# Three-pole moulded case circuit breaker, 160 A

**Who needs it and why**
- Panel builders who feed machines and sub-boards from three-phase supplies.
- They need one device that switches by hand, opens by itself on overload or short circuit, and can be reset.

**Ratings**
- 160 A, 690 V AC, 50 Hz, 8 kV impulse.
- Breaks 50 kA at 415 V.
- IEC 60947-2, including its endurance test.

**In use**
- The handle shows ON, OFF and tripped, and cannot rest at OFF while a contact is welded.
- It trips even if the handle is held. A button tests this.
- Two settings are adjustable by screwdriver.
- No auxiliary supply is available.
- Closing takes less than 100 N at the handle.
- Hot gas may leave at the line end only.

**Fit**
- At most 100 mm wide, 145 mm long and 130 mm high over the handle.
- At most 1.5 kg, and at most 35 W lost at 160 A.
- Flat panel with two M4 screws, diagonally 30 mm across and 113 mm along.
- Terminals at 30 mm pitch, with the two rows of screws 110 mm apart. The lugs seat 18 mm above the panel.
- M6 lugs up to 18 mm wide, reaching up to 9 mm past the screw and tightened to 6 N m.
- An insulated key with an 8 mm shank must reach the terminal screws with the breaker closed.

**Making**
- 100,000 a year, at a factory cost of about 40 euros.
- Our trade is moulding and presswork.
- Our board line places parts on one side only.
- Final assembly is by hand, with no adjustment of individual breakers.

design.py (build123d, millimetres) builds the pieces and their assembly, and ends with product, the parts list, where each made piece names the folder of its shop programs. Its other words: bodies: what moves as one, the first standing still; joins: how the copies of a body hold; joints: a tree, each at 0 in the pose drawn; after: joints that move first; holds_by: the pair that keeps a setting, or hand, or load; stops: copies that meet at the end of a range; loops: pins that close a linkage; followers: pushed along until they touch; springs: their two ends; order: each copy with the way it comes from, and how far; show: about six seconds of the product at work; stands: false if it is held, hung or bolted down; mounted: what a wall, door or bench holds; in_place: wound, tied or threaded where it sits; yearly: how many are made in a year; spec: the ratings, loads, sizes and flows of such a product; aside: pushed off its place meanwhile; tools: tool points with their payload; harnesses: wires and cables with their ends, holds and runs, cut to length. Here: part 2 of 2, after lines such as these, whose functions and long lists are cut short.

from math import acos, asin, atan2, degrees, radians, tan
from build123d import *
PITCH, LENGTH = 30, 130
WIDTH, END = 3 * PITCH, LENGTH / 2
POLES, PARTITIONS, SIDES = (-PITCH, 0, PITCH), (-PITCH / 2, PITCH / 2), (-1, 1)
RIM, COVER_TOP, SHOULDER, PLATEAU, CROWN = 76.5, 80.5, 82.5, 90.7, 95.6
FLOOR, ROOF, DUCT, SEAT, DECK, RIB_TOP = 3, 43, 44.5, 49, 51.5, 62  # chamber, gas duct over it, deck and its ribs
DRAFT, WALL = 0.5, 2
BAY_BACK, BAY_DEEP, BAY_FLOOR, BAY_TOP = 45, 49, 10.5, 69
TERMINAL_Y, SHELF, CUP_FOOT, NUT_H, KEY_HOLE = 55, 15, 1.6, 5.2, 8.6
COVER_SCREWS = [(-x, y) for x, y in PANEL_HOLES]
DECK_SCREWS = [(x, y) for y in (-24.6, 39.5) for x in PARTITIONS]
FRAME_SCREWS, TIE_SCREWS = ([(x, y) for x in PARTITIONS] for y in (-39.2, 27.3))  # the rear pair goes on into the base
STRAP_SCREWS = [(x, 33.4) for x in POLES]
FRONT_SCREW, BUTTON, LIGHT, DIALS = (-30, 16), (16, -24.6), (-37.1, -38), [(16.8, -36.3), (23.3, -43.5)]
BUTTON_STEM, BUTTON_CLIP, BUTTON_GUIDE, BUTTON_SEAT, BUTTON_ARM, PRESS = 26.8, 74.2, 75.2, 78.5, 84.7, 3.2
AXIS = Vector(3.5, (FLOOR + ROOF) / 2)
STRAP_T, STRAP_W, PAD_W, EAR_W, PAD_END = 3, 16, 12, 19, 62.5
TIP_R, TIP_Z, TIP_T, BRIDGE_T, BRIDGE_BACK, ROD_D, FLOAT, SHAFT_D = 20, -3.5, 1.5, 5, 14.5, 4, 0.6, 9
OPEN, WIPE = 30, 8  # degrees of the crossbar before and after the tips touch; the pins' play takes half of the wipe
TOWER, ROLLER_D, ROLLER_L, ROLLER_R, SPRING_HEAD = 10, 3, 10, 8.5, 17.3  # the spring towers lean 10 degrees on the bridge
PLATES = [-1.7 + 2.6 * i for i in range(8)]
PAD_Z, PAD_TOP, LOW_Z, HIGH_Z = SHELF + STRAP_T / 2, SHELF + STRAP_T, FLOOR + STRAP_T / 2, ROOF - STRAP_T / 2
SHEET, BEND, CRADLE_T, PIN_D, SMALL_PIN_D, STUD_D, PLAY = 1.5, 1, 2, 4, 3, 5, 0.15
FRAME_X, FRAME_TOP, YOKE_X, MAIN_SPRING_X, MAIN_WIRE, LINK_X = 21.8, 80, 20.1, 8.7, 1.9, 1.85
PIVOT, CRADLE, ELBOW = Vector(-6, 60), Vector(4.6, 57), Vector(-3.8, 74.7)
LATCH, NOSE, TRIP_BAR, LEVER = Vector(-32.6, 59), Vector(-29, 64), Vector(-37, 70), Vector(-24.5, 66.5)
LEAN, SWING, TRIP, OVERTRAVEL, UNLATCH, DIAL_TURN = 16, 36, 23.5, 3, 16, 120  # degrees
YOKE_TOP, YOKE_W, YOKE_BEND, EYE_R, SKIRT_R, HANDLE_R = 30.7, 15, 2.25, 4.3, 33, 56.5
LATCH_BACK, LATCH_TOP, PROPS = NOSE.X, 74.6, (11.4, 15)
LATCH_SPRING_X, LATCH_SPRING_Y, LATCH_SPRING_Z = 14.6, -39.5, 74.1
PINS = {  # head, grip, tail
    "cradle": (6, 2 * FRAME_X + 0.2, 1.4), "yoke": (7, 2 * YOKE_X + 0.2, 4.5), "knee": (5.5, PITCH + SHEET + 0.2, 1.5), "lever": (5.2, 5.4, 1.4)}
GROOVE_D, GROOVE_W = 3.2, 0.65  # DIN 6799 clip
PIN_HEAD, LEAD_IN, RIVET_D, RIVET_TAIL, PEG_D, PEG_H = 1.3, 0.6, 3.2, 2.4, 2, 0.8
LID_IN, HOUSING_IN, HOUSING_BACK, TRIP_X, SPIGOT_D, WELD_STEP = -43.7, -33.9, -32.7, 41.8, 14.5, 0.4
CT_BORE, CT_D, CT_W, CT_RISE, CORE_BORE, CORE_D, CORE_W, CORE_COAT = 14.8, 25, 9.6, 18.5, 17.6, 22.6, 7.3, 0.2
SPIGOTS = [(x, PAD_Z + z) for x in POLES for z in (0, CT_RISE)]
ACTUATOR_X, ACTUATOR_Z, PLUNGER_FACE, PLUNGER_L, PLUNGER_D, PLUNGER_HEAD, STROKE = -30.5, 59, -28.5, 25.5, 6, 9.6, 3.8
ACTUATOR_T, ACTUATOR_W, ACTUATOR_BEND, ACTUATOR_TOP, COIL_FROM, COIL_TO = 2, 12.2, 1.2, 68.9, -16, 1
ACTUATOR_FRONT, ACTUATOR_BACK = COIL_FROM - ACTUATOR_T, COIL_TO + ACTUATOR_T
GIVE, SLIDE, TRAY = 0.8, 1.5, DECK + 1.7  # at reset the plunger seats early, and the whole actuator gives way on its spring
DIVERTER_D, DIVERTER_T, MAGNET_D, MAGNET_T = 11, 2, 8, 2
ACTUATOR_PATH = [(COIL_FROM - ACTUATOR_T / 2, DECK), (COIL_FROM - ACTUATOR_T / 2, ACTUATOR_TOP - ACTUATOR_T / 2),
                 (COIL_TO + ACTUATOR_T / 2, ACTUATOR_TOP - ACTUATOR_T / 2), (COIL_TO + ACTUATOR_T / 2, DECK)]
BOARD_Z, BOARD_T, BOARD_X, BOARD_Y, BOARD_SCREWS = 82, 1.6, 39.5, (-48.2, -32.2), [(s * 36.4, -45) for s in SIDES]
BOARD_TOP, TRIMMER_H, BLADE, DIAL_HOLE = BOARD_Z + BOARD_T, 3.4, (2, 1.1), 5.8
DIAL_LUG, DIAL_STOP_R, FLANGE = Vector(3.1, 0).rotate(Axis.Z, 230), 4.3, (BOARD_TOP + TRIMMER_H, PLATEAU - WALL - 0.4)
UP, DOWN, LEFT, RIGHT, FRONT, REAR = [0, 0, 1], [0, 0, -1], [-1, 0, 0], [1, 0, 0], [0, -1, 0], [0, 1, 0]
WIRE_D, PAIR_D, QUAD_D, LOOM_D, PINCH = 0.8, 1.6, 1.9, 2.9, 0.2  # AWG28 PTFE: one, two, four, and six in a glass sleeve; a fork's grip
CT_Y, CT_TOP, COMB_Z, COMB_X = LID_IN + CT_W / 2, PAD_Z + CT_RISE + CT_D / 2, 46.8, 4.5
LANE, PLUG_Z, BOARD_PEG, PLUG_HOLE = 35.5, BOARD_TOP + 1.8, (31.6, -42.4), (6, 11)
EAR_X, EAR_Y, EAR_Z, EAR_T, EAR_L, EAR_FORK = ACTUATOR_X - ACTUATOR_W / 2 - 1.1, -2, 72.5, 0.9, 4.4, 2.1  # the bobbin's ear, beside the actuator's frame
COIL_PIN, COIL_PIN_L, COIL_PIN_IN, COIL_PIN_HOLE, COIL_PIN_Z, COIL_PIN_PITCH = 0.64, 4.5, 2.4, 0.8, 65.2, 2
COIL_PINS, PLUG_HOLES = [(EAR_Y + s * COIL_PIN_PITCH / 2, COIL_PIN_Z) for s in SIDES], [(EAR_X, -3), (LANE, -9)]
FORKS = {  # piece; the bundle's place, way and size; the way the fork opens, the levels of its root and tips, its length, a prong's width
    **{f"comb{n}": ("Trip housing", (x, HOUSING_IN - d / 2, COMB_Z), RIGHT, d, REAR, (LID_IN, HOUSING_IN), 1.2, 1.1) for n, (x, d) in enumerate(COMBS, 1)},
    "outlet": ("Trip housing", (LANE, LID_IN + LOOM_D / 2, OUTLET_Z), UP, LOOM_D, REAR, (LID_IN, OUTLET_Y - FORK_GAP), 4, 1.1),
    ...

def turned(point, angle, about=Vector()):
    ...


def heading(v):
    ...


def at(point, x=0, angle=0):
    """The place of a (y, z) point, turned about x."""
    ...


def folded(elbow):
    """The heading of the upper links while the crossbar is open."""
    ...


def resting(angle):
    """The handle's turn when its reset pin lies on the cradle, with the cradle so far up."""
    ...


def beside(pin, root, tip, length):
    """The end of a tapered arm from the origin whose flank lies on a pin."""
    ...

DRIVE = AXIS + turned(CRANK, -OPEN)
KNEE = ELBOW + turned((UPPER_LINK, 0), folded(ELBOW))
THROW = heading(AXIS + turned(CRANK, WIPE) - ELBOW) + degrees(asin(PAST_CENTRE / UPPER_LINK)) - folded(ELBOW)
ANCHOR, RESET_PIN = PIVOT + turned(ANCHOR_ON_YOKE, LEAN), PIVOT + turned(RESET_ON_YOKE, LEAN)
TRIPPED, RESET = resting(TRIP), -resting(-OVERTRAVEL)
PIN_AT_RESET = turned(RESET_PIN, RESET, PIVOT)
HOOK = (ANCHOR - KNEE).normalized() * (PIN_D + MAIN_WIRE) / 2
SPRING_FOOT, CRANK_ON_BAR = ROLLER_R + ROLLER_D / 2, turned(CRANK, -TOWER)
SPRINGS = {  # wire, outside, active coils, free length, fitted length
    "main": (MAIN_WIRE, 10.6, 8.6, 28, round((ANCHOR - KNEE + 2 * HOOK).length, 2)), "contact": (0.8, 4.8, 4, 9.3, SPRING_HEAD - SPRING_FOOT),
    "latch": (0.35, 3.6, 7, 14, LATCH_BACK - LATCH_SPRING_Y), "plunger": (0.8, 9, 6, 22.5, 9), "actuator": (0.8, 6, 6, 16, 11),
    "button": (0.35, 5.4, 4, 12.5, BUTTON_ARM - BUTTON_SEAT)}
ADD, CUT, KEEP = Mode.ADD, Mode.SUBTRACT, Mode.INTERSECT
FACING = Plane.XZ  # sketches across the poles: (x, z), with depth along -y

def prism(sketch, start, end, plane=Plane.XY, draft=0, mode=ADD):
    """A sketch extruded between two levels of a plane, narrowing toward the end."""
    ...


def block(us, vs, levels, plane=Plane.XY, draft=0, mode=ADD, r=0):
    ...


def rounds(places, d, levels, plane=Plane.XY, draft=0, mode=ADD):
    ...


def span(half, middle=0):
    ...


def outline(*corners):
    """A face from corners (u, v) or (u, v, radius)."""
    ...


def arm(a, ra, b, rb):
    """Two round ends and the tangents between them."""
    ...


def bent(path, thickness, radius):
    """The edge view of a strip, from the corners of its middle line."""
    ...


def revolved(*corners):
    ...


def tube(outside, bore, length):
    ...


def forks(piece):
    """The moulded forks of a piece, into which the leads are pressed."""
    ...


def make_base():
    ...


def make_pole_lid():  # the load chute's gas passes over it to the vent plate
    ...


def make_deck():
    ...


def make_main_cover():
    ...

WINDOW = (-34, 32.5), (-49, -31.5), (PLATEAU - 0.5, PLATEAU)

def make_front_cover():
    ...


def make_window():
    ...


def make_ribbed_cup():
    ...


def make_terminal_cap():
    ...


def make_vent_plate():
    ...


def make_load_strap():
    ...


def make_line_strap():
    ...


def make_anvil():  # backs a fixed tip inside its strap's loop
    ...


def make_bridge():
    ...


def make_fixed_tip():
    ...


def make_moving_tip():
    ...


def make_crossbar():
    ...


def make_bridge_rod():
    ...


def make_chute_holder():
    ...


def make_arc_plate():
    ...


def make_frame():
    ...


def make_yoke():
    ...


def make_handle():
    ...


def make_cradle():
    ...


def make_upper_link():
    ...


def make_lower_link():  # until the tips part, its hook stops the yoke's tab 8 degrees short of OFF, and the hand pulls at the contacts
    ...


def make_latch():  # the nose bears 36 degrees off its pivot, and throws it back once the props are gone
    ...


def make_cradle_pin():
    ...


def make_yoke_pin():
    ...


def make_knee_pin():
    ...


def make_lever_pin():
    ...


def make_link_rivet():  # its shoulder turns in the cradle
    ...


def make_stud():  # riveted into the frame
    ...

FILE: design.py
def make_trip_bar():  # about its own axis
    bead, paddle = Vector(PLUNGER_FACE - 2.1, ACTUATOR_Z - 2.8) - TRIP_BAR, (ACTUATOR_X - 2.1, ACTUATOR_X + 0.6)
    seat = TRIP_BAR.X - LATCH_SPRING_Y
    with BuildPart() as p:
        rounds([(0, 0)], 4.4, (paddle[0] - 0.5, 23), Plane.YZ)
        rounds([(0, 0)], 7, (-FRAME_X - 1.8, -FRAME_X - 0.3), Plane.YZ)
        for s in SIDES:  # props behind the latch
            block((s * PROPS[0], s * PROPS[1]), (-2.1, 1.5), (0, TRIP_BAR.X - LATCH_BACK + 0.05), FACING, 6.8)
        block((FRAME_X + 0.3, 28.5), span(2.3), (0, TRIP_BAR.X - BUTTON[1] - 2.5), FACING, DRAFT)  # arm under the button
        block((FRAME_X + 0.3, 28.5), span(2.3), (0, 3.6), FACING, DRAFT)  # heel
        block(span(2.2, LATCH_SPRING_X), span(2.3), (0, seat), FACING)  # spring seat
        block(span(2.2, LATCH_SPRING_X), (-2.3, 6.2), (seat, seat + 2), FACING, DRAFT)
        rounds([(LATCH_SPRING_X, LATCH_SPRING_Z - TRIP_BAR.Y)], PEG_D + 0.6, (seat, seat - 2), FACING)
        with BuildPart():  # paddle that the plunger strikes
            prism(outline((0, 0), (0, bead.Y - 1.5), (bead.X + 1.5, bead.Y - 1.4, 1), (bead.X + 1.5, bead.Y + 0.5, 1.4), (2, 0)), *paddle, Plane.YZ)
            block(paddle, (-18, 5), (0, -10), FACING, DRAFT, KEEP)
    return p.part


def make_trip_button():
    x, r, end, groove = BUTTON_STEM - BUTTON[0], PIN_D / 2, TRIP_BAR.Y + 2.7, BUTTON_CLIP + GROOVE_W
    with BuildPart() as p:
        rounds([(0, 0)], 4.4, (BUTTON_ARM + 2.6, CROWN + 1))
        split(bisect_by=Plane((0, 0, CROWN - 0.1), z_dir=(0.1, 0, 1)), keep=Keep.BOTTOM)
        for xs, back in (((-1.5, x), 0.7), (span(2.8, x), 2.4)):
            block(xs, (-2.4, back), (BUTTON_ARM, PLATEAU - WALL))
        with Locations((x, 0)):
            add(revolved((0, end), (r, end, 1), (r, BUTTON_CLIP), (GROOVE_D / 2, BUTTON_CLIP), (GROOVE_D / 2, groove), (r, groove), (r, BUTTON_ARM), (0, BUTTON_ARM)))
    return p.part


def spring(kind):
    wire, outside, _, _, fitted = SPRINGS[kind]
    return tube(outside, outside - 2 * wire, fitted)


def make_main_spring():
    wire, outside, _, _, fitted = SPRINGS["main"]
    r = (outside - wire) / 2
    with BuildPart() as p:
        with Locations((0, 0, 1.5 * r)):
            add(tube(outside, outside - 2 * wire, fitted - 3 * r))
        with Locations((0, 0, r), (0, 0, fitted - r)):
            Torus(r, wire / 2, rotation=(90, 0, 0))  # hooks as closed rings
        block(span(outside), span(outside), (0, fitted), mode=KEEP)  # its length counts to the middle of the wire
    return p.part


def make_contact_spring():
    return spring("contact")


def make_latch_spring():
    return spring("latch")


def make_plunger_spring():
    return spring("plunger")


def make_actuator_spring():
    return spring("actuator")


def make_button_spring():
    return spring("button")


# ---- Trip unit

def make_trip_housing():
    inside = -LID_IN
    with BuildPart() as p:
        block(span(TRIP_X), (FLOOR, RIM - 0.1), (inside, BAY_BACK), FACING)
        prism(bent([(2.8, 70), (2.8, 50.8), (27.2, 50.8), (27.2, 70)], 1.1, 11.6), BAY_BACK, BAY_BACK + 1.2, FACING)  # bead
        block(span(3.6, PARTITIONS[1]), (45, 60), (BAY_BACK, BAY_DEEP), FACING, mode=CUT)
        for xs, z in (((-33.2, -WIDTH), 61.3), ((33.2, WIDTH), 61.3), (span(2.9, 23), 62.6)):  # round the main cover's bosses
            block(xs, (z, RIM), (inside, BAY_BACK), FACING, mode=CUT)
        rounds(SPIGOTS, SPIGOT_D + 0.1, (inside, -HOUSING_IN - WELD_STEP), FACING, 0.8)  # welded to the lid, they wall each strap off from its winding
        rounds(SPIGOTS, SPIGOT_D - 1.9, (-HOUSING_IN - WELD_STEP, inside), FACING, 1, CUT)
        for x in PARTITIONS:
            block(span(0.7, x), (FLOOR, 41), (inside, -HOUSING_IN), FACING, DRAFT)
        forks("Trip housing")  # the lid closes the combs, which keep the leads behind the deck's bosses
        for x in POLES:
            block(span(PAD_W / 2 + 0.1, x), span(STRAP_T / 2 + 0.1, PAD_Z), (BAY_BACK, inside), FACING, mode=CUT)
            block(span(PAD_W / 2 + 0.25, x), (SHELF - 0.1, SHELF + 4), (BAY_BACK, BAY_BACK - 0.5), FACING, mode=CUT)
    return p.part


def make_trip_lid():
    with BuildPart() as p:
        block(span(TRIP_X), (FLOOR, SEAT - 0.2), (-HOUSING_BACK, -HOUSING_IN), FACING)
        rounds(SPIGOTS, SPIGOT_D - 0.1, (-HOUSING_IN, -HOUSING_IN - WELD_STEP), FACING, mode=CUT)
        for x in POLES:
            block(span(PAD_W / 2 + 0.15, x), span(STRAP_T / 2 + 0.1, PAD_Z), (30, 40), FACING, mode=CUT)
    return p.part


def oval(outside, bore, width):
    with BuildPart() as p:
        with BuildSketch():
            SlotCenterToCenter(CT_RISE, outside, 90)
            SlotCenterToCenter(CT_RISE, bore, 90, mode=CUT)
        extrude(amount=width / 2, both=True)
    return p.part


def make_transformer_core():
    return oval(CORE_D, CORE_BORE, CORE_W)


def make_transformer_winding():
    with BuildPart() as p:
        add(oval(CT_D, CT_BORE, CT_W))
        fillet(p.edges().filter_by(lambda e: abs(e.center().Z) > CORE_W / 2), 0.9)
        add(oval(CORE_D + 2 * CORE_COAT, CORE_BORE - 2 * CORE_COAT, CORE_W + 2 * CORE_COAT), mode=CUT)
        rounds([(0, 0)], 0.5, ((CT_RISE + CORE_D) / 2, CT_D), FACING, mode=CUT)  # the wire's ends are spliced to the leads here, under the wrap
    return p.part


def make_actuator_frame():
    with BuildPart() as p:
        prism(bent(ACTUATOR_PATH, ACTUATOR_T, ACTUATOR_BEND), *span(ACTUATOR_W / 2, ACTUATOR_X), Plane.YZ)
        rounds([(ACTUATOR_X, ACTUATOR_Z)], PLUNGER_D + 0.3, (-COIL_FROM, END), FACING, mode=CUT)
    return p.part


def make_bobbin():
    r, cup, length = PLUNGER_D / 2 + 0.12, DIVERTER_D / 2 + 0.1, COIL_TO - COIL_FROM - 0.2
    floor, key = length - DIVERTER_T - MAGNET_T, ACTUATOR_TOP - ACTUATOR_T - 0.15
    with BuildPart() as ear:  # carries the coil's two pins, and grips the leads above them
        block(span(EAR_L / 2, EAR_Y), (COIL_PIN_Z - 1.3, key), (ACTUATOR_X, EAR_X), Plane.YZ)
        block(span(EAR_L / 2, EAR_Y), (COIL_PIN_Z, EAR_Z + EAR_FORK / 2), (EAR_X + EAR_T, EAR_X), Plane.YZ)
        rounds([(ACTUATOR_X, ACTUATOR_Z)], 2 * cup + 1, span(END), FACING, mode=CUT)
        rounds(COIL_PINS, COIL_PIN_HOLE, (EAR_X, EAR_X + COIL_PIN_IN), Plane.YZ, mode=CUT)
        forks("Bobbin")
        rounds([(EAR_X - PAIR_D, EAR_Y + s * PAIR_D / 2) for s in SIDES], 0.5, span(EAR_FORK / 2, EAR_Z))  # lips
    with BuildPart() as p:
        add(revolved((r, 0), (5.9, 0), (5.9, 1), (4, 1), (4, floor - 1), (cup + 1.1, floor - 1), (cup + 1.1, length), (cup, length), (cup, floor), (r + 0.12, floor)))
        block(span(4), (ACTUATOR_Z - key, -4.5), (floor - 1, floor))  # keys it in the frame
        add(Rot(90, 0, 0) * Pos(-ACTUATOR_X, -COIL_FROM, -ACTUATOR_Z) * ear.part)
    return p.part


def make_flux_diverter():  # its rim leads the magnet's flux back to the frame while the coil bars the plunger
    return tube(DIVERTER_D, 0, DIVERTER_T)


def make_trip_coil():
    return tube(11.8, 8, 10.8)


def make_plunger():
    return revolved((0, 0), (PLUNGER_HEAD / 2, 0, 0.3), (PLUNGER_HEAD / 2, 1.5), (PLUNGER_D / 2, 1.5), (PLUNGER_D / 2, PLUNGER_L, 0.3), (0, PLUNGER_L))


def make_reset_lever():  # about its own axis
    toe = Vector(PLUNGER_FACE - 1.8, ACTUATOR_Z - 2.5) - LEVER
    past = degrees(asin((toe.X + GIVE) / toe.length) - asin(toe.X / toe.length))
    top = turned(beside(PIN_AT_RESET - LEVER, 3.9, 1.6, 13.5), -past)
    with BuildPart() as p:
        prism(arm((0, 0), 3.9, toe, 2), -1.1, -3.7, Plane.YZ)
        prism(arm((0, 0), 3.9, top, 1.6), -1.1, -3.7, Plane.YZ)
        rounds([(0, 0)], 7, (-1.1, -0.1), Plane.YZ)
        rounds([toe], 3.6, (-3.7, -7.4), Plane.YZ, DRAFT)
        rounds([(0, 0)], PIN_D + 0.2, (-4, 0), Plane.YZ, mode=CUT)
    return p.part


def make_board():
    with BuildPart() as p:
        block(span(BOARD_X), BOARD_Y, (0, BOARD_T))
        rounds(BOARD_SCREWS, 2.5, (0, BOARD_T), mode=CUT)
        rounds([BOARD_PEG], PEG_D + 0.1, (0, BOARD_T), mode=CUT)
    return p.part


def make_dial():
    under, over = FLANGE
    with BuildPart() as p:
        add(revolved((0, under), (3.1, under), (3.1, over), (2.5, over), (2.45, 92, 0.2), (0, 92)))
        rounds([DIAL_LUG], PEG_D, FLANGE)
        block(span(BLADE[0] / 2), span(BLADE[1] / 2), (under, under - 3))  # pressed into the trimmer's rotor
        block(span(0.4), (-1.5, 3), (92, 90.8), mode=CUT)  # slot and pointer
    return p.part


GUIDE_FOOT = BOARD_TOP + 0.4


def make_light_guide():  # its foot hangs round the lamp
    return revolved((0, 85.2), (1.5, 85.2), (1.55, GUIDE_FOOT), (2.6, GUIDE_FOOT), (2.55, FLANGE[1]), (1.65, FLANGE[1]), (1.6, 92.3, 0.2), (0, 92.3))


# ---- Bought parts

def tapping_screw(d, length, one_way=False):
    head, high = 0.95 * d, 0.83 * d
    with BuildPart() as p:
        add(revolved((0, -length), (0.1 * d, -length), (d / 2, 0.8 * d - length), (d / 2, 0), (head, 0), (head, high, 0.35 * d), (0, high)))
        with Locations((0, 0, high)), PolarLocations(0, 1 if one_way else 2, 0, 180):
            Box(d, 0.22 * d, 0.9 * d, mode=CUT)
        for s in SIDES if one_way else ():  # ramps lift the driver out when it turns back
            prism(outline(*[(s * y, z) for y, z in ((0, 0.3 * d), (head, high), (head, d), (0, d))][::s]), 0, s * d, Plane.YZ, mode=CUT)
    return p.part


def make_nut():
    with BuildPart() as p:
        with BuildSketch():
            RegularPolygon(5, 6, major_radius=False)
            Circle(3, mode=CUT)
        extrude(amount=NUT_H)
    return p.part


def make_clip():
    with BuildPart() as p:
        add(tube(7, GROOVE_D, 0.6))
        block((0, 4), span(0.42 * GROOVE_D), (0, 0.6), mode=CUT)
    return p.part


def make_coil_pin():
    with BuildPart() as p:
        block(span(COIL_PIN / 2), span(COIL_PIN / 2), (0, COIL_PIN_L))
    return p.part


def make_trimmer():
    with BuildPart() as p:
        block(span(3.25), span(3.15), (0, TRIMMER_H - 0.3))
        rounds([(0, 0)], 3.7, (0.2, TRIMMER_H), mode=CUT)
    return p.part


def make_trimmer_rotor():
    with BuildPart() as p:
        rounds([(0, 0)], 3.6, (0.2, TRIMMER_H))
        block(span(BLADE[0] / 2 - 0.02), span(BLADE[1] / 2 - 0.02), (0, TRIMMER_H), mode=CUT)
    return p.part


if __name__ == "__main__":
    load_strap, line_strap, bridge, fixed_tip, moving_tip = make_load_strap(), make_line_strap(), make_bridge(), make_fixed_tip(), make_moving_tip()
    cup, cap, nut, vent_plate, holder, arc_plate = make_ribbed_cup(), make_terminal_cap(), make_nut(), make_vent_plate(), make_chute_holder(), make_arc_plate()
    upper_link, lower_link, yoke_pin, stud = make_upper_link(), make_lower_link(), make_yoke_pin(), make_stud()
    main_spring, contact_spring, core, winding = make_main_spring(), make_contact_spring(), make_transformer_core(), make_transformer_winding()
    dial, trimmer, rotor, drive_pin, roller = make_dial(), make_trimmer(), make_trimmer_rotor(), tube(SMALL_PIN_D, 0, 8), tube(ROLLER_D, 0, ROLLER_L)
    pole_lid, anvil, coil_pin = make_pole_lid(), make_anvil(), make_coil_pin()
    screw, long_screw, strap_screw, board_screw, clip = tapping_screw(2.9, 9.5, True), tapping_screw(2.9, 19), tapping_screw(2.9, 13), tapping_screw(2.2, 9.5, True), make_clip()
    leftward, rearward = Rot(0, -90, 0), Rot(-90, 0, 0)
    terminals = [Pos(x, s * TERMINAL_Y) * Rot(0, 0, 90 - 90 * s) for s in SIDES for x in POLES]
    breaks = [at(AXIS, x, a) for a in (0, 180) for x in POLES]
    arms = [b * Rot(-OPEN, 0, 0) for b in breaks]
    towers = [a * Rot(TOWER, 0, 0) for a in arms]
    transformers = [Pos(x, CT_Y, PAD_Z + CT_RISE / 2) * rearward for x in POLES]
    pins = [(at(point, PINS[kind][1] / 2) * leftward, PINS[kind][1]) for point, kind in ((CRADLE, "cradle"), (KNEE, "knee"), (ANCHOR, "yoke"), (RESET_PIN, "yoke"))]
    pins.append((at(LEVER, SHEET - FRAME_X) * leftward, PINS["lever"][1]))
    actuator = lambda y: Pos(ACTUATOR_X, y, ACTUATOR_Z) * rearward
    assembly = Compound(children=[
        Pos() * make_base(),  # Base-1
        Pos() * make_deck(),  # Deck-1
        Pos() * make_main_cover(),  # Main cover-1
        Pos() * make_front_cover(),  # Front cover-1
        Pos(0, 0, WINDOW[2][0]) * make_window(),  # Window-1
        *[t * cup for t in terminals],  # Ribbed cup
        *[t * cap for t in terminals],  # Terminal cap
        *[t * Pos(0, 0, SHELF - NUT_H) * Rot(0, 0, 30) * nut for t in terminals],  # Terminal nut
        *[Pos(x, BAY_DEEP - 0.1) * vent_plate for x in POLES],  # Vent plate
        *[Pos(x, 0) * pole_lid for x in POLES],  # Pole lid
        *[Pos(x, 0) * load_strap for x in POLES],  # Load strap
        *[Pos(x, 0) * line_strap for x in POLES],  # Line strap
        *[b * Pos(0, -TIP_R - 1, (FLOOR + PAD_TOP) / 2 - AXIS.Y) * anvil for b in breaks],  # Anvil
        *[b * Pos(0, -TIP_R, TIP_Z - TIP_T) * fixed_tip for b in breaks],  # Fixed tip
        *[a * Pos(0, -TIP_R, TIP_Z) * moving_tip for a in arms],  # Moving tip
        *[a * bridge for a in arms[:3]],  # Bridge
        *[t * Pos(ROLLER_L / 2, 0, ROLLER_R) * leftward * roller for t in towers],  # Roller
        *[t * Pos(0, 0, SPRING_FOOT) * contact_spring for t in towers],  # Contact spring
        towers[1] * make_crossbar(),  # Crossbar-1
        arms[1] * make_bridge_rod(),  # Bridge rod-1
        *[b * holder for b in breaks],  # Chute holder
        *[b * Pos(0, 0, z) * arc_plate for b in breaks for z in PLATES],  # Arc plate
        Pos() * make_frame(),  # Frame-1
        at(PIVOT, 0, LEAN) * make_yoke(),  # Yoke-1
        at(PIVOT, 0, LEAN) * make_handle(),  # Handle-1
        Pos() * make_cradle(),  # Cradle-1
        Pos() * make_latch(),  # Latch-1
        *[at(KNEE, s * LINK_X, heading(ELBOW - KNEE)) * upper_link for s in SIDES],  # Upper link
        *[at(KNEE, x, heading(DRIVE - KNEE)) * lower_link for x in PARTITIONS],  # Lower link
        *[at(KNEE - HOOK, s * MAIN_SPRING_X, heading(HOOK) - 90) * Rot(0, 0, 90) * main_spring for s in SIDES],  # Main spring
        *[at(point, s * (FRAME_X - SHEET)) * Rot(0, 90 * s, 0) * stud for point in (PIVOT, LATCH) for s in SIDES],  # Stud
        pins[0][0] * make_cradle_pin(),  # Cradle pin-1
        pins[1][0] * make_knee_pin(),  # Knee pin-1
        *[place * yoke_pin for place, _ in pins[2:4]],  # Yoke pin
        *[place * Pos(0, 0, grip) * clip for place, grip in pins],  # Clip
        Pos(BUTTON_STEM, BUTTON[1], BUTTON_CLIP) * clip,  # Clip
        at(ELBOW) * leftward * make_link_rivet(),  # Link rivet-1
        pins[4][0] * make_lever_pin(),  # Lever pin-1
        *[at(DRIVE, x + 4) * leftward * drive_pin for x in PARTITIONS],  # Drive pin
        at(TRIP_BAR) * make_trip_bar(),  # Trip bar-1
        Pos(LATCH_SPRING_X, LATCH_SPRING_Y, LATCH_SPRING_Z) * rearward * make_latch_spring(),  # Latch spring-1
        Pos(*BUTTON) * make_trip_button(),  # Trip button-1
        Pos(BUTTON_STEM, BUTTON[1], BUTTON_SEAT) * make_button_spring(),  # Button spring-1
        Pos() * make_trip_housing(),  # Trip housing-1
        Pos() * make_trip_lid(),  # Trip lid-1
        *[t * core for t in transformers],  # Transformer core
        *[t * winding for t in transformers],  # Transformer winding
        Pos() * make_actuator_frame(),  # Actuator frame-1
        Pos(ACTUATOR_X, ACTUATOR_BACK, TRAY + 3) * rearward * make_actuator_spring(),  # Actuator spring-1
        actuator(COIL_FROM) * make_bobbin(),  # Bobbin-1
        *[Pos(EAR_X + COIL_PIN_IN, *c) * leftward * coil_pin for c in COIL_PINS],  # Coil pin
        actuator(COIL_FROM + 1) * make_trip_coil(),  # Trip coil-1
        actuator(COIL_TO - MAGNET_T - DIVERTER_T) * make_flux_diverter(),  # Flux diverter-1
        actuator(COIL_TO - MAGNET_T) * tube(MAGNET_D, 0, MAGNET_T),  # Magnet-1
        actuator(PLUNGER_FACE) * make_plunger(),  # Plunger-1
        actuator(PLUNGER_FACE + 1.5) * make_plunger_spring(),  # Plunger spring-1
        at(LEVER, -FRAME_X) * make_reset_lever(),  # Reset lever-1
        Pos(0, 0, BOARD_Z) * make_board(),  # Board-1
        *[Pos(*d, BOARD_TOP) * trimmer for d in DIALS],  # Trimmer
        *[Pos(*d, BOARD_TOP) * rotor for d in DIALS],  # Trimmer rotor
        *[Pos(*d) * dial for d in DIALS],  # Dial
        Pos(*LIGHT) * make_light_guide(),  # Light guide-1
        *[Pos(*c, DECK + SHEET) * screw for c in FRAME_SCREWS],  # Screw
        *[Pos(*c, RIM + 1.5) * screw for c in COVER_SCREWS],  # Screw
        Pos(*FRONT_SCREW, COVER_TOP + WALL) * screw,  # Screw
        at(PIVOT, 0, LEAN + 180) * Pos(0, 0, SHEET - YOKE_TOP) * screw,  # Screw
        *[Pos(*c, DECK) * long_screw for c in DECK_SCREWS],  # Long screw
        *[Pos(*c, DECK + SHEET) * long_screw for c in TIE_SCREWS],  # Long screw
        *[Pos(*c, ROOF - STRAP_T) * Rot(180, 0, 0) * strap_screw for c in STRAP_SCREWS],  # Strap screw
        *[Pos(*c, BOARD_TOP + z) * board_screw for c, z in zip(BOARD_SCREWS, (0, WALL))],  # Board screw
    ])


def made(name, material, finish, **more):
    return {name: {"folder": name.lower().replace(" ", "_"), "material": material, "finish": finish, **more}}


def copies(name, *numbers):
    return [f"{name}-{n}" for n in numbers]


def xyz(point, x=0):
    return [x, point.X, point.Y]


def hinge(name, on, point, x=0, **more):
    """A hinge across the poles; positive turns the top toward the line end."""
    return {"name": name, "type": "hinge", "on": on, "moves": name, "at": xyz(point, x), "axis": [-1, 0, 0], **more}


def lifted(angle):
    """Cradle and toggle with the cradle so far up and the crossbar open."""
    return {"cradle": angle, "toggle": folded(turned(ELBOW, -angle, CRADLE)) - folded(ELBOW) + angle}


def put(what, way, travel=90):
    return {"put": what, "from": way, "travel": travel}


def held(*names, **more):
    """Forks as the holds of a harness."""
    return {name: {"by": f"{piece}-1", "at": place, "along": way, **more} for name, (piece, place, way, *_) in FORKS.items() if name in names}


def twisted(*via):
    return {"via": via, "cover": "twisted"}


def in_tower(n, r, y=0, origin=Vector(), x=0):
    """A point or a way in the tower of contact spring n."""
    return xyz(origin + turned((y, r), TOWER - OPEN + 180 * (n > 3)), x)


GREY, BLUE, BLACK, NYLON, THREE, SIX = "#7f909c plastic", "#1c9bf0 plastic", "black plastic", "PA6-GF30 V0", (1, 2, 3), range(1, 7)
ALONG_BRIDGE, ALONG_HANDLE = turned((1, 0), -OPEN), turned((0, 1), LEAN)
FOLDED = lifted(-OVERTRAVEL)["toggle"]
CLOSING = [{"move": {"handle": SWING}, "seconds": 0.6}, {"move": {"toggle": THROW, "cradle": 0}, "seconds": 0.2}]
OPENING = [{"move": {"handle": 13}, "seconds": 0.5}, {"move": lifted(0), "seconds": 0.2}, {"move": {"handle": 0}, "seconds": 0.1}]
BREAKS = list(zip(SIX, THREE * 2, POLES * 2))  # its number, its pole and where that lies

product = {
    "name": "Three-pole moulded case circuit breaker",
    "yearly": 100000,
    "pieces": {
        **made("Base", "BMC", GREY), **made("Deck", "BMC", GREY), **made("Main cover", "BMC", GREY), **made("Front cover", "PC V0", GREY),
        **made("Window", "PC", "clear"), **made("Ribbed cup", NYLON, GREY), **made("Terminal cap", NYLON, GREY), **made("Vent plate", "BMC", GREY),
        **made("Load strap", "copper ETP", "silver"), **made("Line strap", "copper ETP", "silver"), **made("Bridge", "copper ETP", "silver"),
        **made("Fixed tip", "silver contact AgSnO2", "silver"), **made("Moving tip", "tungsten-copper contact", "silver"),  # a pair that resists welding
        **made("Crossbar", "BMC", BLACK), **made("Bridge rod", "pultruded GRP", "#d8d2a8 plastic"),
        **made("Pole lid", "BMC", GREY), **made("Anvil", "pultruded GRP", "#d8d2a8 plastic"),
        **made("Chute holder", "melamine", "#a8402e plastic"), **made("Arc plate", "steel DC01", "nickel"),
        **made("Frame", "steel DC01", "zinc steel"), **made("Yoke", "steel C45", "zinc steel"), **made("Latch", "steel DC01", "zinc steel"),
        **made("Cradle", "case-hardening steel 16MnCr5", "zinc steel"), **made("Upper link", "steel C45", "zinc steel"), **made("Lower link", "steel C45", "zinc steel"),
        **{k: v for kind in PINS for k, v in made(f"{kind.title()} pin", "bolt steel 23MnB4", "zinc steel").items()},
        **{k: v for kind in SPRINGS for k, v in made(f"{kind.title()} spring", "spring steel", "spring steel").items()},
        **made("Stud", "cold-heading steel C10C", "zinc steel", set=True), **made("Link rivet", "cold-heading steel C10C", "zinc steel", set=True),
        **made("Handle", NYLON, "#cfcfc2 plastic"),
        **made("Trip bar", NYLON, BLACK), **made("Trip button", "PC V0", "#d8261c plastic"), **made("Reset lever", NYLON, BLACK),
        **made("Trip housing", NYLON, GREY), **made("Trip lid", NYLON, GREY),
        **made("Transformer core", "grain-oriented electrical steel", "steel"), **made("Transformer winding", "copper winding", "copper"),
        **made("Actuator frame", "steel DC01", "zinc steel"), **made("Bobbin", NYLON, BLACK), **made("Trip coil", "copper winding", "copper"),
        **made("Plunger", "cold-heading steel C10C", "nickel"), **made("Flux diverter", "steel DC01", "nickel"), **made("Board", "FR4", "green plastic"),
        **made("Dial", "PC V0", BLUE), **made("Light guide", "PC V0", BLUE),
        "Trimmer": {"bought": "SMD trimmer potentiometer 6 mm 10k, through slot", "finish": BLACK, "grams": 0.1},
        "Trimmer rotor": {"bought": "SMD trimmer potentiometer 6 mm 10k, through slot", "finish": "white plastic", "grams": 0.05},
        "Coil pin": {"bought": "terminal pin 0.64 square x 4.5, tinned", "material": "phosphor bronze", "finish": "tin", "grams": 0.02},
        "Terminal nut": {"bought": "ISO4032 M6"}, "Magnet": {"bought": "MAGNET 8x2"}, "Drive pin": {"bought": "ISO2338 3x8"},
        "Clip": {"bought": "DIN6799 3.2"}, "Roller": {"bought": "ISO2338 3x10"},
        "Screw": {"bought": "TAPPING 2.9x9.5"}, "Long screw": {"bought": "TAPPING 2.9x19"},  # those in BMC have a cutting flute; Screw and Board screw have one-way heads
        "Strap screw": {"bought": "TAPPING 2.9x13"}, "Board screw": {"bought": "TAPPING 2.2x9.5"}},
    "bodies": {
        "case": ["Base-1"],
        "handle": ["Handle-1", "Yoke-1", "Screw-6", *copies("Yoke pin", 1, 2), *copies("Clip", 3, 4)],
        "cradle": ["Cradle-1"],
        "toggle": [*copies("Upper link", 1, 2), "Knee pin-1", "Clip-2", "Link rivet-1"],
        "lower links": copies("Lower link", 1, 2),
        "crossbar": ["Crossbar-1", "Bridge rod-1", *copies("Drive pin", 1, 2)],
        **{f"bridge {n}": [f"Bridge-{n}", *copies("Moving tip", n, n + 3)] for n in THREE},
        **{f"roller {n}": [f"Roller-{n}"] for n in SIX},
        "actuator": ["Actuator frame-1", "Bobbin-1", *copies("Coil pin", 1, 2), "Trip coil-1", "Flux diverter-1", "Magnet-1"],
        "latch": ["Latch-1"], "trip bar": ["Trip bar-1"], "button": ["Trip button-1", "Clip-6"], "plunger": ["Plunger-1"], "reset lever": ["Reset lever-1"],
        **{f"dial {n}": [f"Dial-{n}", f"Trimmer rotor-{n}"] for n in (1, 2)}},
    "joins": [
        # the tips are resistance brazed, which leaves the rest of the copper hard
        *[[f"Fixed tip-{n + k}", f"{name} strap-{n}", "braze"] for n in THREE for k, name in ((0, "Load"), (3, "Line"))],
        *[[f"Moving tip-{n + k}", f"Bridge-{n}", "braze"] for n in THREE for k in (0, 3)],
        *[[f"Anvil-{n + k}", f"{name} strap-{n}", "glue"] for n in THREE for k, name in ((0, "Load"), (3, "Line"))],
        *[[f"Dial-{n}", f"Trimmer rotor-{n}", "press"] for n in (1, 2)],
        *[[c, "Bobbin-1", "press"] for c in copies("Coil pin", 1, 2)],
        *[[s, "Frame-1", "stake"] for s in copies("Stud", 1, 2, 3, 4)],
        *[["Link rivet-1", k, "stake"] for k in copies("Upper link", 1, 2)],
        *[[t, "Board-1", "solder"] for t in copies("Trimmer", 1, 2)],
        *[["Magnet-1", steel, "magnet"] for steel in ("Actuator frame-1", "Flux diverter-1")],
        ["Trip lid-1", "Trip housing-1", "weld"], ["Light guide-1", "Front cover-1", "weld"],  # ultrasonic; their beads are not drawn
        ["Window-1", "Front cover-1", "glue"]],
    "joints": [
        # the handle itself presses the cradle down, and only past OFF; from OFF to ON the latch holds the cradle at 0
        hinge("handle", "case", PIVOT, range=[-RESET, SWING], after={"actuator": GIVE, **lifted(-OVERTRAVEL)}),
        hinge("cradle", "case", CRADLE, range=[-OVERTRAVEL, TRIP], after={"handle": SWING, "button": PRESS, "crossbar": 0}),
        {**hinge("toggle", "cradle", ELBOW, range=[FOLDED, THROW], after={"handle": SWING, "cradle": -OVERTRAVEL}), "axis": RIGHT},
        {**hinge("crossbar", "case", AXIS), "axis": RIGHT},  # the links limit it to OPEN + WIPE
        hinge("lower links", "crossbar", DRIVE),
        *[hinge(f"bridge {n}", "crossbar", AXIS, x, range=[0, OPEN + WIPE]) for n, x in zip(THREE, POLES)],  # a fault throws it to the full gap
        *[{"name": f"roller {n}", "type": "slide", "on": "crossbar", "moves": f"roller {n}", "at": in_tower(n, ROLLER_R, 0, AXIS, x), "axis": in_tower(n, 1),
           "range": [0, 1.8]} for n, _, x in BREAKS],
        {**hinge("latch", "case", LATCH, range=[-1.5, UNLATCH]), "axis": RIGHT},
        hinge("trip bar", "case", TRIP_BAR, range=[0, 14]),
        hinge("reset lever", "case", LEVER, -FRAME_X - 2, range=[-9, 28]),
        {"name": "button", "type": "slide", "on": "case", "moves": "button", "at": [BUTTON_STEM, BUTTON[1], RIM], "axis": DOWN, "range": [0, PRESS]},
        {"name": "actuator", "type": "slide", "on": "case", "moves": "actuator", "at": [ACTUATOR_X, COIL_FROM, DECK], "axis": REAR, "range": [0, SLIDE]},
        {"name": "plunger", "type": "slide", "on": "actuator", "moves": "plunger", "at": [ACTUATOR_X, COIL_FROM, ACTUATOR_Z], "axis": FRONT, "range": [0, STROKE],
         "after": {"handle": SWING}},  # the magnet holds it at 0 against its spring until the coil is pulsed
        *[{"name": f"dial {n}", "type": "hinge", "on": "case", "moves": f"dial {n}", "at": [*d, PLATEAU], "axis": UP, "range": [-DIAL_TURN, DIAL_TURN],
           "holds_by": [f"Trimmer-{n}", f"Trimmer rotor-{n}"]} for n, d in enumerate(DIALS, 1)]],
    "loops": [{"between": ["lower links", "toggle"], "at": xyz(KNEE), "axis": RIGHT}],
    "stops": [{"joint": "handle", "at": SWING, "between": ["Yoke-1", "Cradle pin-1"]},
              {"joint": "handle", "at": -RESET, "between": ["Yoke pin-2", "Frame-1"]},
              *[{"joint": f"dial {n}", "at": s * DIAL_TURN, "between": [f"Dial-{n}", "Front cover-1"]} for n in (1, 2) for s in SIDES],
              {"joint": "toggle", "at": THROW, "between": ["Knee pin-1", "Cradle-1"]},
              {"joint": "cradle", "at": TRIP, "between": ["Cradle-1", "Frame-1"]},
              {"joint": "button", "at": 0, "between": ["Trip button-1", "Front cover-1"]},
              {"joint": "button", "at": PRESS, "between": ["Trip button-1", "Main cover-1"]},
              {"joint": "toggle", "at": FOLDED, "between": ["Bridge-2", "Base-1"]},
              *[{"joint": "actuator", "at": end, "between": ["Actuator frame-1", "Deck-1"]} for end in (0, SLIDE)],
              {"joint": "plunger", "at": STROKE, "between": ["Plunger-1", "Deck-1"]},
              {"joint": "plunger", "at": 0, "between": ["Plunger-1", "Flux diverter-1"]}],
    "followers": [*[{"joint": f"bridge {n}", "between": [f"Moving tip-{n}", f"Fixed tip-{n}"], "toward": -1} for n in THREE],
                  *[{"joint": f"roller {n}", "between": [f"Roller-{n}", f"Bridge-{pole}"], "toward": -1} for n, pole, _ in BREAKS],
                  {"joint": "latch", "between": ["Latch-1", "Cradle-1"], "toward": -1},
                  {"joint": "trip bar", "between": ["Trip bar-1", "Trip button-1", "Plunger-1", "Latch-1"], "toward": -1},
                  {"joint": "reset lever", "between": ["Reset lever-1", "Plunger-1"], "toward": -1}],
    "springs": [
        *[{"copy": f"Main spring-{n}", "from": ["toggle", xyz(KNEE - HOOK, s * MAIN_SPRING_X)], "to": ["handle", xyz(ANCHOR + HOOK, s * MAIN_SPRING_X)]}
          for n, s in enumerate(SIDES, 1)],
        *[{"copy": f"Contact spring-{n}", "from": [f"roller {n}", in_tower(n, SPRING_FOOT, 0, AXIS, x)], "to": ["crossbar", in_tower(n, SPRING_HEAD, 0, AXIS, x)]} for n, _, x in BREAKS],
        {"copy": "Latch spring-1", "from": ["trip bar", [LATCH_SPRING_X, LATCH_SPRING_Y, LATCH_SPRING_Z]], "to": ["latch", [LATCH_SPRING_X, LATCH_BACK, LATCH_SPRING_Z]]},
        {"copy": "Actuator spring-1", "from": ["actuator", [ACTUATOR_X, ACTUATOR_BACK, TRAY + 3]], "to": ["case", [ACTUATOR_X, ACTUATOR_BACK + SPRINGS["actuator"][4], TRAY + 3]]},
        {"copy": "Button spring-1", "from": ["case", [BUTTON_STEM, BUTTON[1], BUTTON_SEAT]], "to": ["button", [BUTTON_STEM, BUTTON[1], BUTTON_ARM]]},
        {"copy": "Plunger spring-1", "from": ["plunger", [ACTUATOR_X, PLUNGER_FACE + 1.5, ACTUATOR_Z]], "to": ["actuator", [ACTUATOR_X, ACTUATOR_FRONT, ACTUATOR_Z]]}],

    "harnesses": [  # each is laid in its unit on the bench, and plugged before it is pressed into its fork on the main cover
        {"name": "Transformers", "after": "@transformer 3",
         "ends": {**{f"ct{n}": {"on": f"Transformer winding-{n}", "by": "lead", "at": [x, CT_Y, CT_TOP + WIRE_D / 2], "out": RIGHT, "row": REAR, "pitch": WIRE_D}
                     for n, x in zip(THREE, POLES)},
                  "plug": {"board": "Board-1", "ref": "J1", "after": "Board screw-1"}},
         "holds": {**held("comb1", "comb2", "comb3", "comb4", "outlet"), **held("post", after="Long screw-1"), **held("right", after="Board screw-1")},
         "runs": [twisted("ct1", 12, "comb1", 9.1, "comb2", 22, [0, HOUSING_IN - PAIR_D / 2, SEAT], "comb3"), twisted("ct2", 12, "comb3"),
                  twisted("comb3", 9.1, "comb4", 21.5, [25, -37, SEAT], [31, -41, SEAT], "outlet"), twisted("ct3", 10.5, "outlet"),
                  {"via": ["outlet", 19.5, "post", 44, [*PLUG_HOLES[1], RIM], "right", 13.2, "plug"], "cover": "sleeve"}],
         "wires": [[f"{end}{n}", f"ct{n}.{k}", f"plug.{2 * n - 2 + k}", f"AWG28 PTFE {colour}", 0.08]
                   for n, pair in zip(THREE, (("brown", "orange"), ("black", "white"), ("grey", "violet"))) for k, end, colour in zip((1, 2), "AB", pair)]},
        {"name": "Trip coil", "after": "Plunger-1",
         "ends": {**{f"pin{n}": {"on": f"Coil pin-{n}", "by": "solder", "at": [EAR_X - 1, y, z + COIL_PIN / 2], "out": UP} for n, (y, z) in enumerate(COIL_PINS, 1)},
                  "plug": {"board": "Board-1", "ref": "J2", "after": "Board screw-1"}},
         "holds": {**held("ear"), **held("left", after="Board screw-1")},
         "runs": [["pin1", 6.2, "ear"], ["pin2", 6.2, "ear"], twisted("ear", 23.5, "left", 18.5, "plug")],  # the bow from ear to cover takes the actuator's slide
         "wires": [["+12V", "pin1.1", "plug.1", "AWG28 PTFE flex red", 0.18],  # this way round, the pulse opposes the magnet
                   ["COIL", "pin2.1", "plug.2", "AWG28 PTFE flex blue", 0.18]]}],
    "order": [
        *[{"group": f"load {n}", "steps": [{"put": [f"Load strap-{n}"]}, put([f"Fixed tip-{n}"], UP, 10), put([f"Anvil-{n}"], RIGHT)]} for n in THREE],
        *[{"group": f"line {n}", "steps": [{"put": [f"Line strap-{n}"]}, put([f"Fixed tip-{n + 3}"], DOWN, 30), put([f"Anvil-{n + 3}"], RIGHT)]} for n in THREE],
        *[{"group": f"bridge {n}", "steps": [{"put": [f"Bridge-{n}"]}, put([f"Moving tip-{n}"], xyz(-ALONG_BRIDGE), 10), put([f"Moving tip-{n + 3}"], xyz(ALONG_BRIDGE), 10)]}
          for n in THREE],
        *[{"group": f"chute {n}", "steps": [{"put": [f"Chute holder-{n}"]}, put(copies("Arc plate", *range(8 * n - 7, 8 * n + 1)), REAR if n < 4 else FRONT, 20)]} for n in SIX],
        *[{"group": f"transformer {n}", "steps": [{"put": [f"Transformer core-{n}"]}, {"put": [f"Transformer winding-{n}"], "in_place": "wound"}]} for n in THREE],
        {"group": "trip unit", "steps": [{"put": ["Trip housing-1"]}, *[put([f"@transformer {n}"], REAR) for n in THREE], put(["Trip lid-1"], REAR),
                                         *[put([f"@load {n}"], REAR) for n in THREE]]},
        {"group": "crossbar", "steps": [{"put": ["Crossbar-1"]}, *[{"put": [f"Contact spring-{n}"], "path": [in_tower(n, -8), in_tower(n, 0, -20)]} for n in SIX],
                                        *[{"put": [f"Roller-{n}"], "path": [in_tower(n, -2.25), in_tower(n, 0, -20)]} for n in SIX],
                                        *[{**put([f"@bridge {n}"], xyz(ALONG_BRIDGE)), "aside": {f"Roller-{k}": in_tower(k, 1.6) for k in (n, n + 3)}} for n in THREE],
                                        put(["Bridge rod-1"], RIGHT)]},
        {"group": "cradle", "steps": [{"put": ["Cradle-1"]}, put(["Link rivet-1"], RIGHT), put(["Upper link-1"], LEFT), put(["Upper link-2"], RIGHT),
                                      put(["Main spring-1"], LEFT), put(["Main spring-2"], RIGHT), put(copies("Lower link", 1, 2), DOWN), put(["Knee pin-1"], RIGHT), put(["Clip-2"], UP)]},
        {"group": "handle", "steps": [{"put": ["Yoke-1"]}, put(["Handle-1"], xyz(ALONG_HANDLE)), put(["Screw-6"], xyz(-ALONG_HANDLE))]},
        {"group": "frame", "steps": [{"put": ["Frame-1"]}, {"put": ["Lever pin-1"], "path": [[9, 0, 0], [0, 2, 30]]}, put(["@cradle"], UP), put(["Latch-1"], UP),
                                     {"put": ["@handle"], "path": [[0, 5, 3], [0, 0, 60]]},
                                     *[{"put": [f"Stud-{n}"], "path": [[6 if n % 2 else -6, 0, 0], [0, 12, -30] if n < 3 else [0, -30, 0]]} for n in (1, 2, 3, 4)],
                                     put(["Cradle pin-1"], RIGHT), put(["Reset lever-1"], LEFT), put(["Clip-5"], DOWN, 6),
                                     put(copies("Yoke pin", 1, 2), RIGHT), put(copies("Clip", 1, 3, 4), UP, 6)]},  # a fixture stretches the main springs for their pin
        {"group": "mechanism", "steps": [{"put": ["Deck-1"]}, put(copies("Pole lid", *THREE), DOWN), *[put([f"@line {n}"], DOWN) for n in THREE], put(copies("Strap screw", *THREE), DOWN),
                                         put(["@frame"], UP), put(copies("Screw", 1, 2), UP), put(["@crossbar"], DOWN),
                                         *[{"put": [f"Drive pin-{n}"], "path": [[8.3 * s, 0, 0], [0, -5, 0], [0, 0, -40]]} for n, s in enumerate(SIDES, 1)],
                                         put(copies("Vent plate", *THREE), REAR)]},
        {"group": "coil", "steps": [{"put": ["Bobbin-1"]}, put(copies("Coil pin", 1, 2), LEFT, 6), {"put": ["Trip coil-1"], "in_place": "wound"},
                                    put(["Flux diverter-1"], REAR), put(["Magnet-1"], REAR)]},
        {"group": "actuator", "steps": [{"put": ["Actuator frame-1"]}, put(["@coil"], DOWN), put(["Plunger spring-1"], FRONT), put(["Plunger-1"], FRONT)]},
        {"group": "board", "steps": [{"put": ["Board-1"]}, *[put([f"Trimmer-{n}", f"Trimmer rotor-{n}"], UP) for n in (1, 2)], put(copies("Dial", 1, 2), UP)]},
        {"group": "cover", "steps": [{"put": ["Main cover-1"]}, put(["Button spring-1"], UP), put(["Trip button-1"], UP), put(["Clip-6"], LEFT, 6)]},
        {"group": "front", "steps": [{"put": ["Front cover-1"]}, put(["Window-1"], UP), put(["Light guide-1"], DOWN)]},
        {"put": ["Base-1"]}, put(copies("Ribbed cup", 1, 2, 3), FRONT), put(copies("Ribbed cup", 4, 5, 6), REAR), put(copies("Terminal cap", *SIX), UP),
        put(copies("Terminal nut", *SIX), UP), put(["@trip unit"], UP), *[put([f"@chute {n}"], UP) for n in SIX],
        put(["@mechanism"], UP), put(copies("Long screw", *SIX), UP),
        {"put": ["@actuator"], "path": [[0, 0, 1.8], [-2.5, 0, 0], [0, 0, 40]]}, put(["Actuator spring-1"], UP),
        {"put": ["Trip bar-1"], "path": [[0, 0, 2], [0, -1, 1.2], [0, 0, 40]]}, put(["Latch spring-1"], UP),
        put(["@cover"], UP), put(copies("Screw", 3, 4), UP), put(["@board"], UP), put(["Board screw-1"], UP),
        {"put": ["@front"], "path": [[0, 0, 7.2], [0, -9, 30]]}, put(["Screw-5", "Board screw-2"], UP)],
    "show": [{"move": {"dial 1": 80, "dial 2": -40}, "seconds": 0.4}, *CLOSING, *OPENING, *CLOSING, {"move": {"plunger": STROKE}, "seconds": 0.3},
             {"move": lifted(TRIP), "seconds": 0.2}, {"move": {"handle": TRIPPED}, "seconds": 0.3},
             *[{"move": {"handle": resting(a), "plunger": out, "actuator": back, **lifted(a)}, "seconds": 0.2}
               for a, out, back in ((18, STROKE, 0), (12, STROKE, 0), (5, 1.4, 0), (0, 0, 0), (-OVERTRAVEL, 0, GIVE), (0, 0, 0))],
             *CLOSING, {"move": {"button": PRESS}, "seconds": 0.4}, {"move": lifted(TRIP), "seconds": 0.2}, {"move": {"handle": TRIPPED, "button": 0}, "seconds": 0.4}],
    "stands": False, "mounted": ["Base-1"],
    "spec": {"size": [WIDTH, LENGTH, 115], "grams": 1320, "volts": 690, "amps": 160, "hz": 50, "ka": 50, "bil_kv": 8, "watts_lost": 30, "cooling": "AN", "ip": 0,  # the 50 kA hold at 415 V
             "mates": [[f"{name} strap-{n}", "lug M6"] for name in ("Load", "Line") for n in THREE],
             "swap": {"pull": UP, "grip": "Base-1", "live": False, "tools": True}},
}
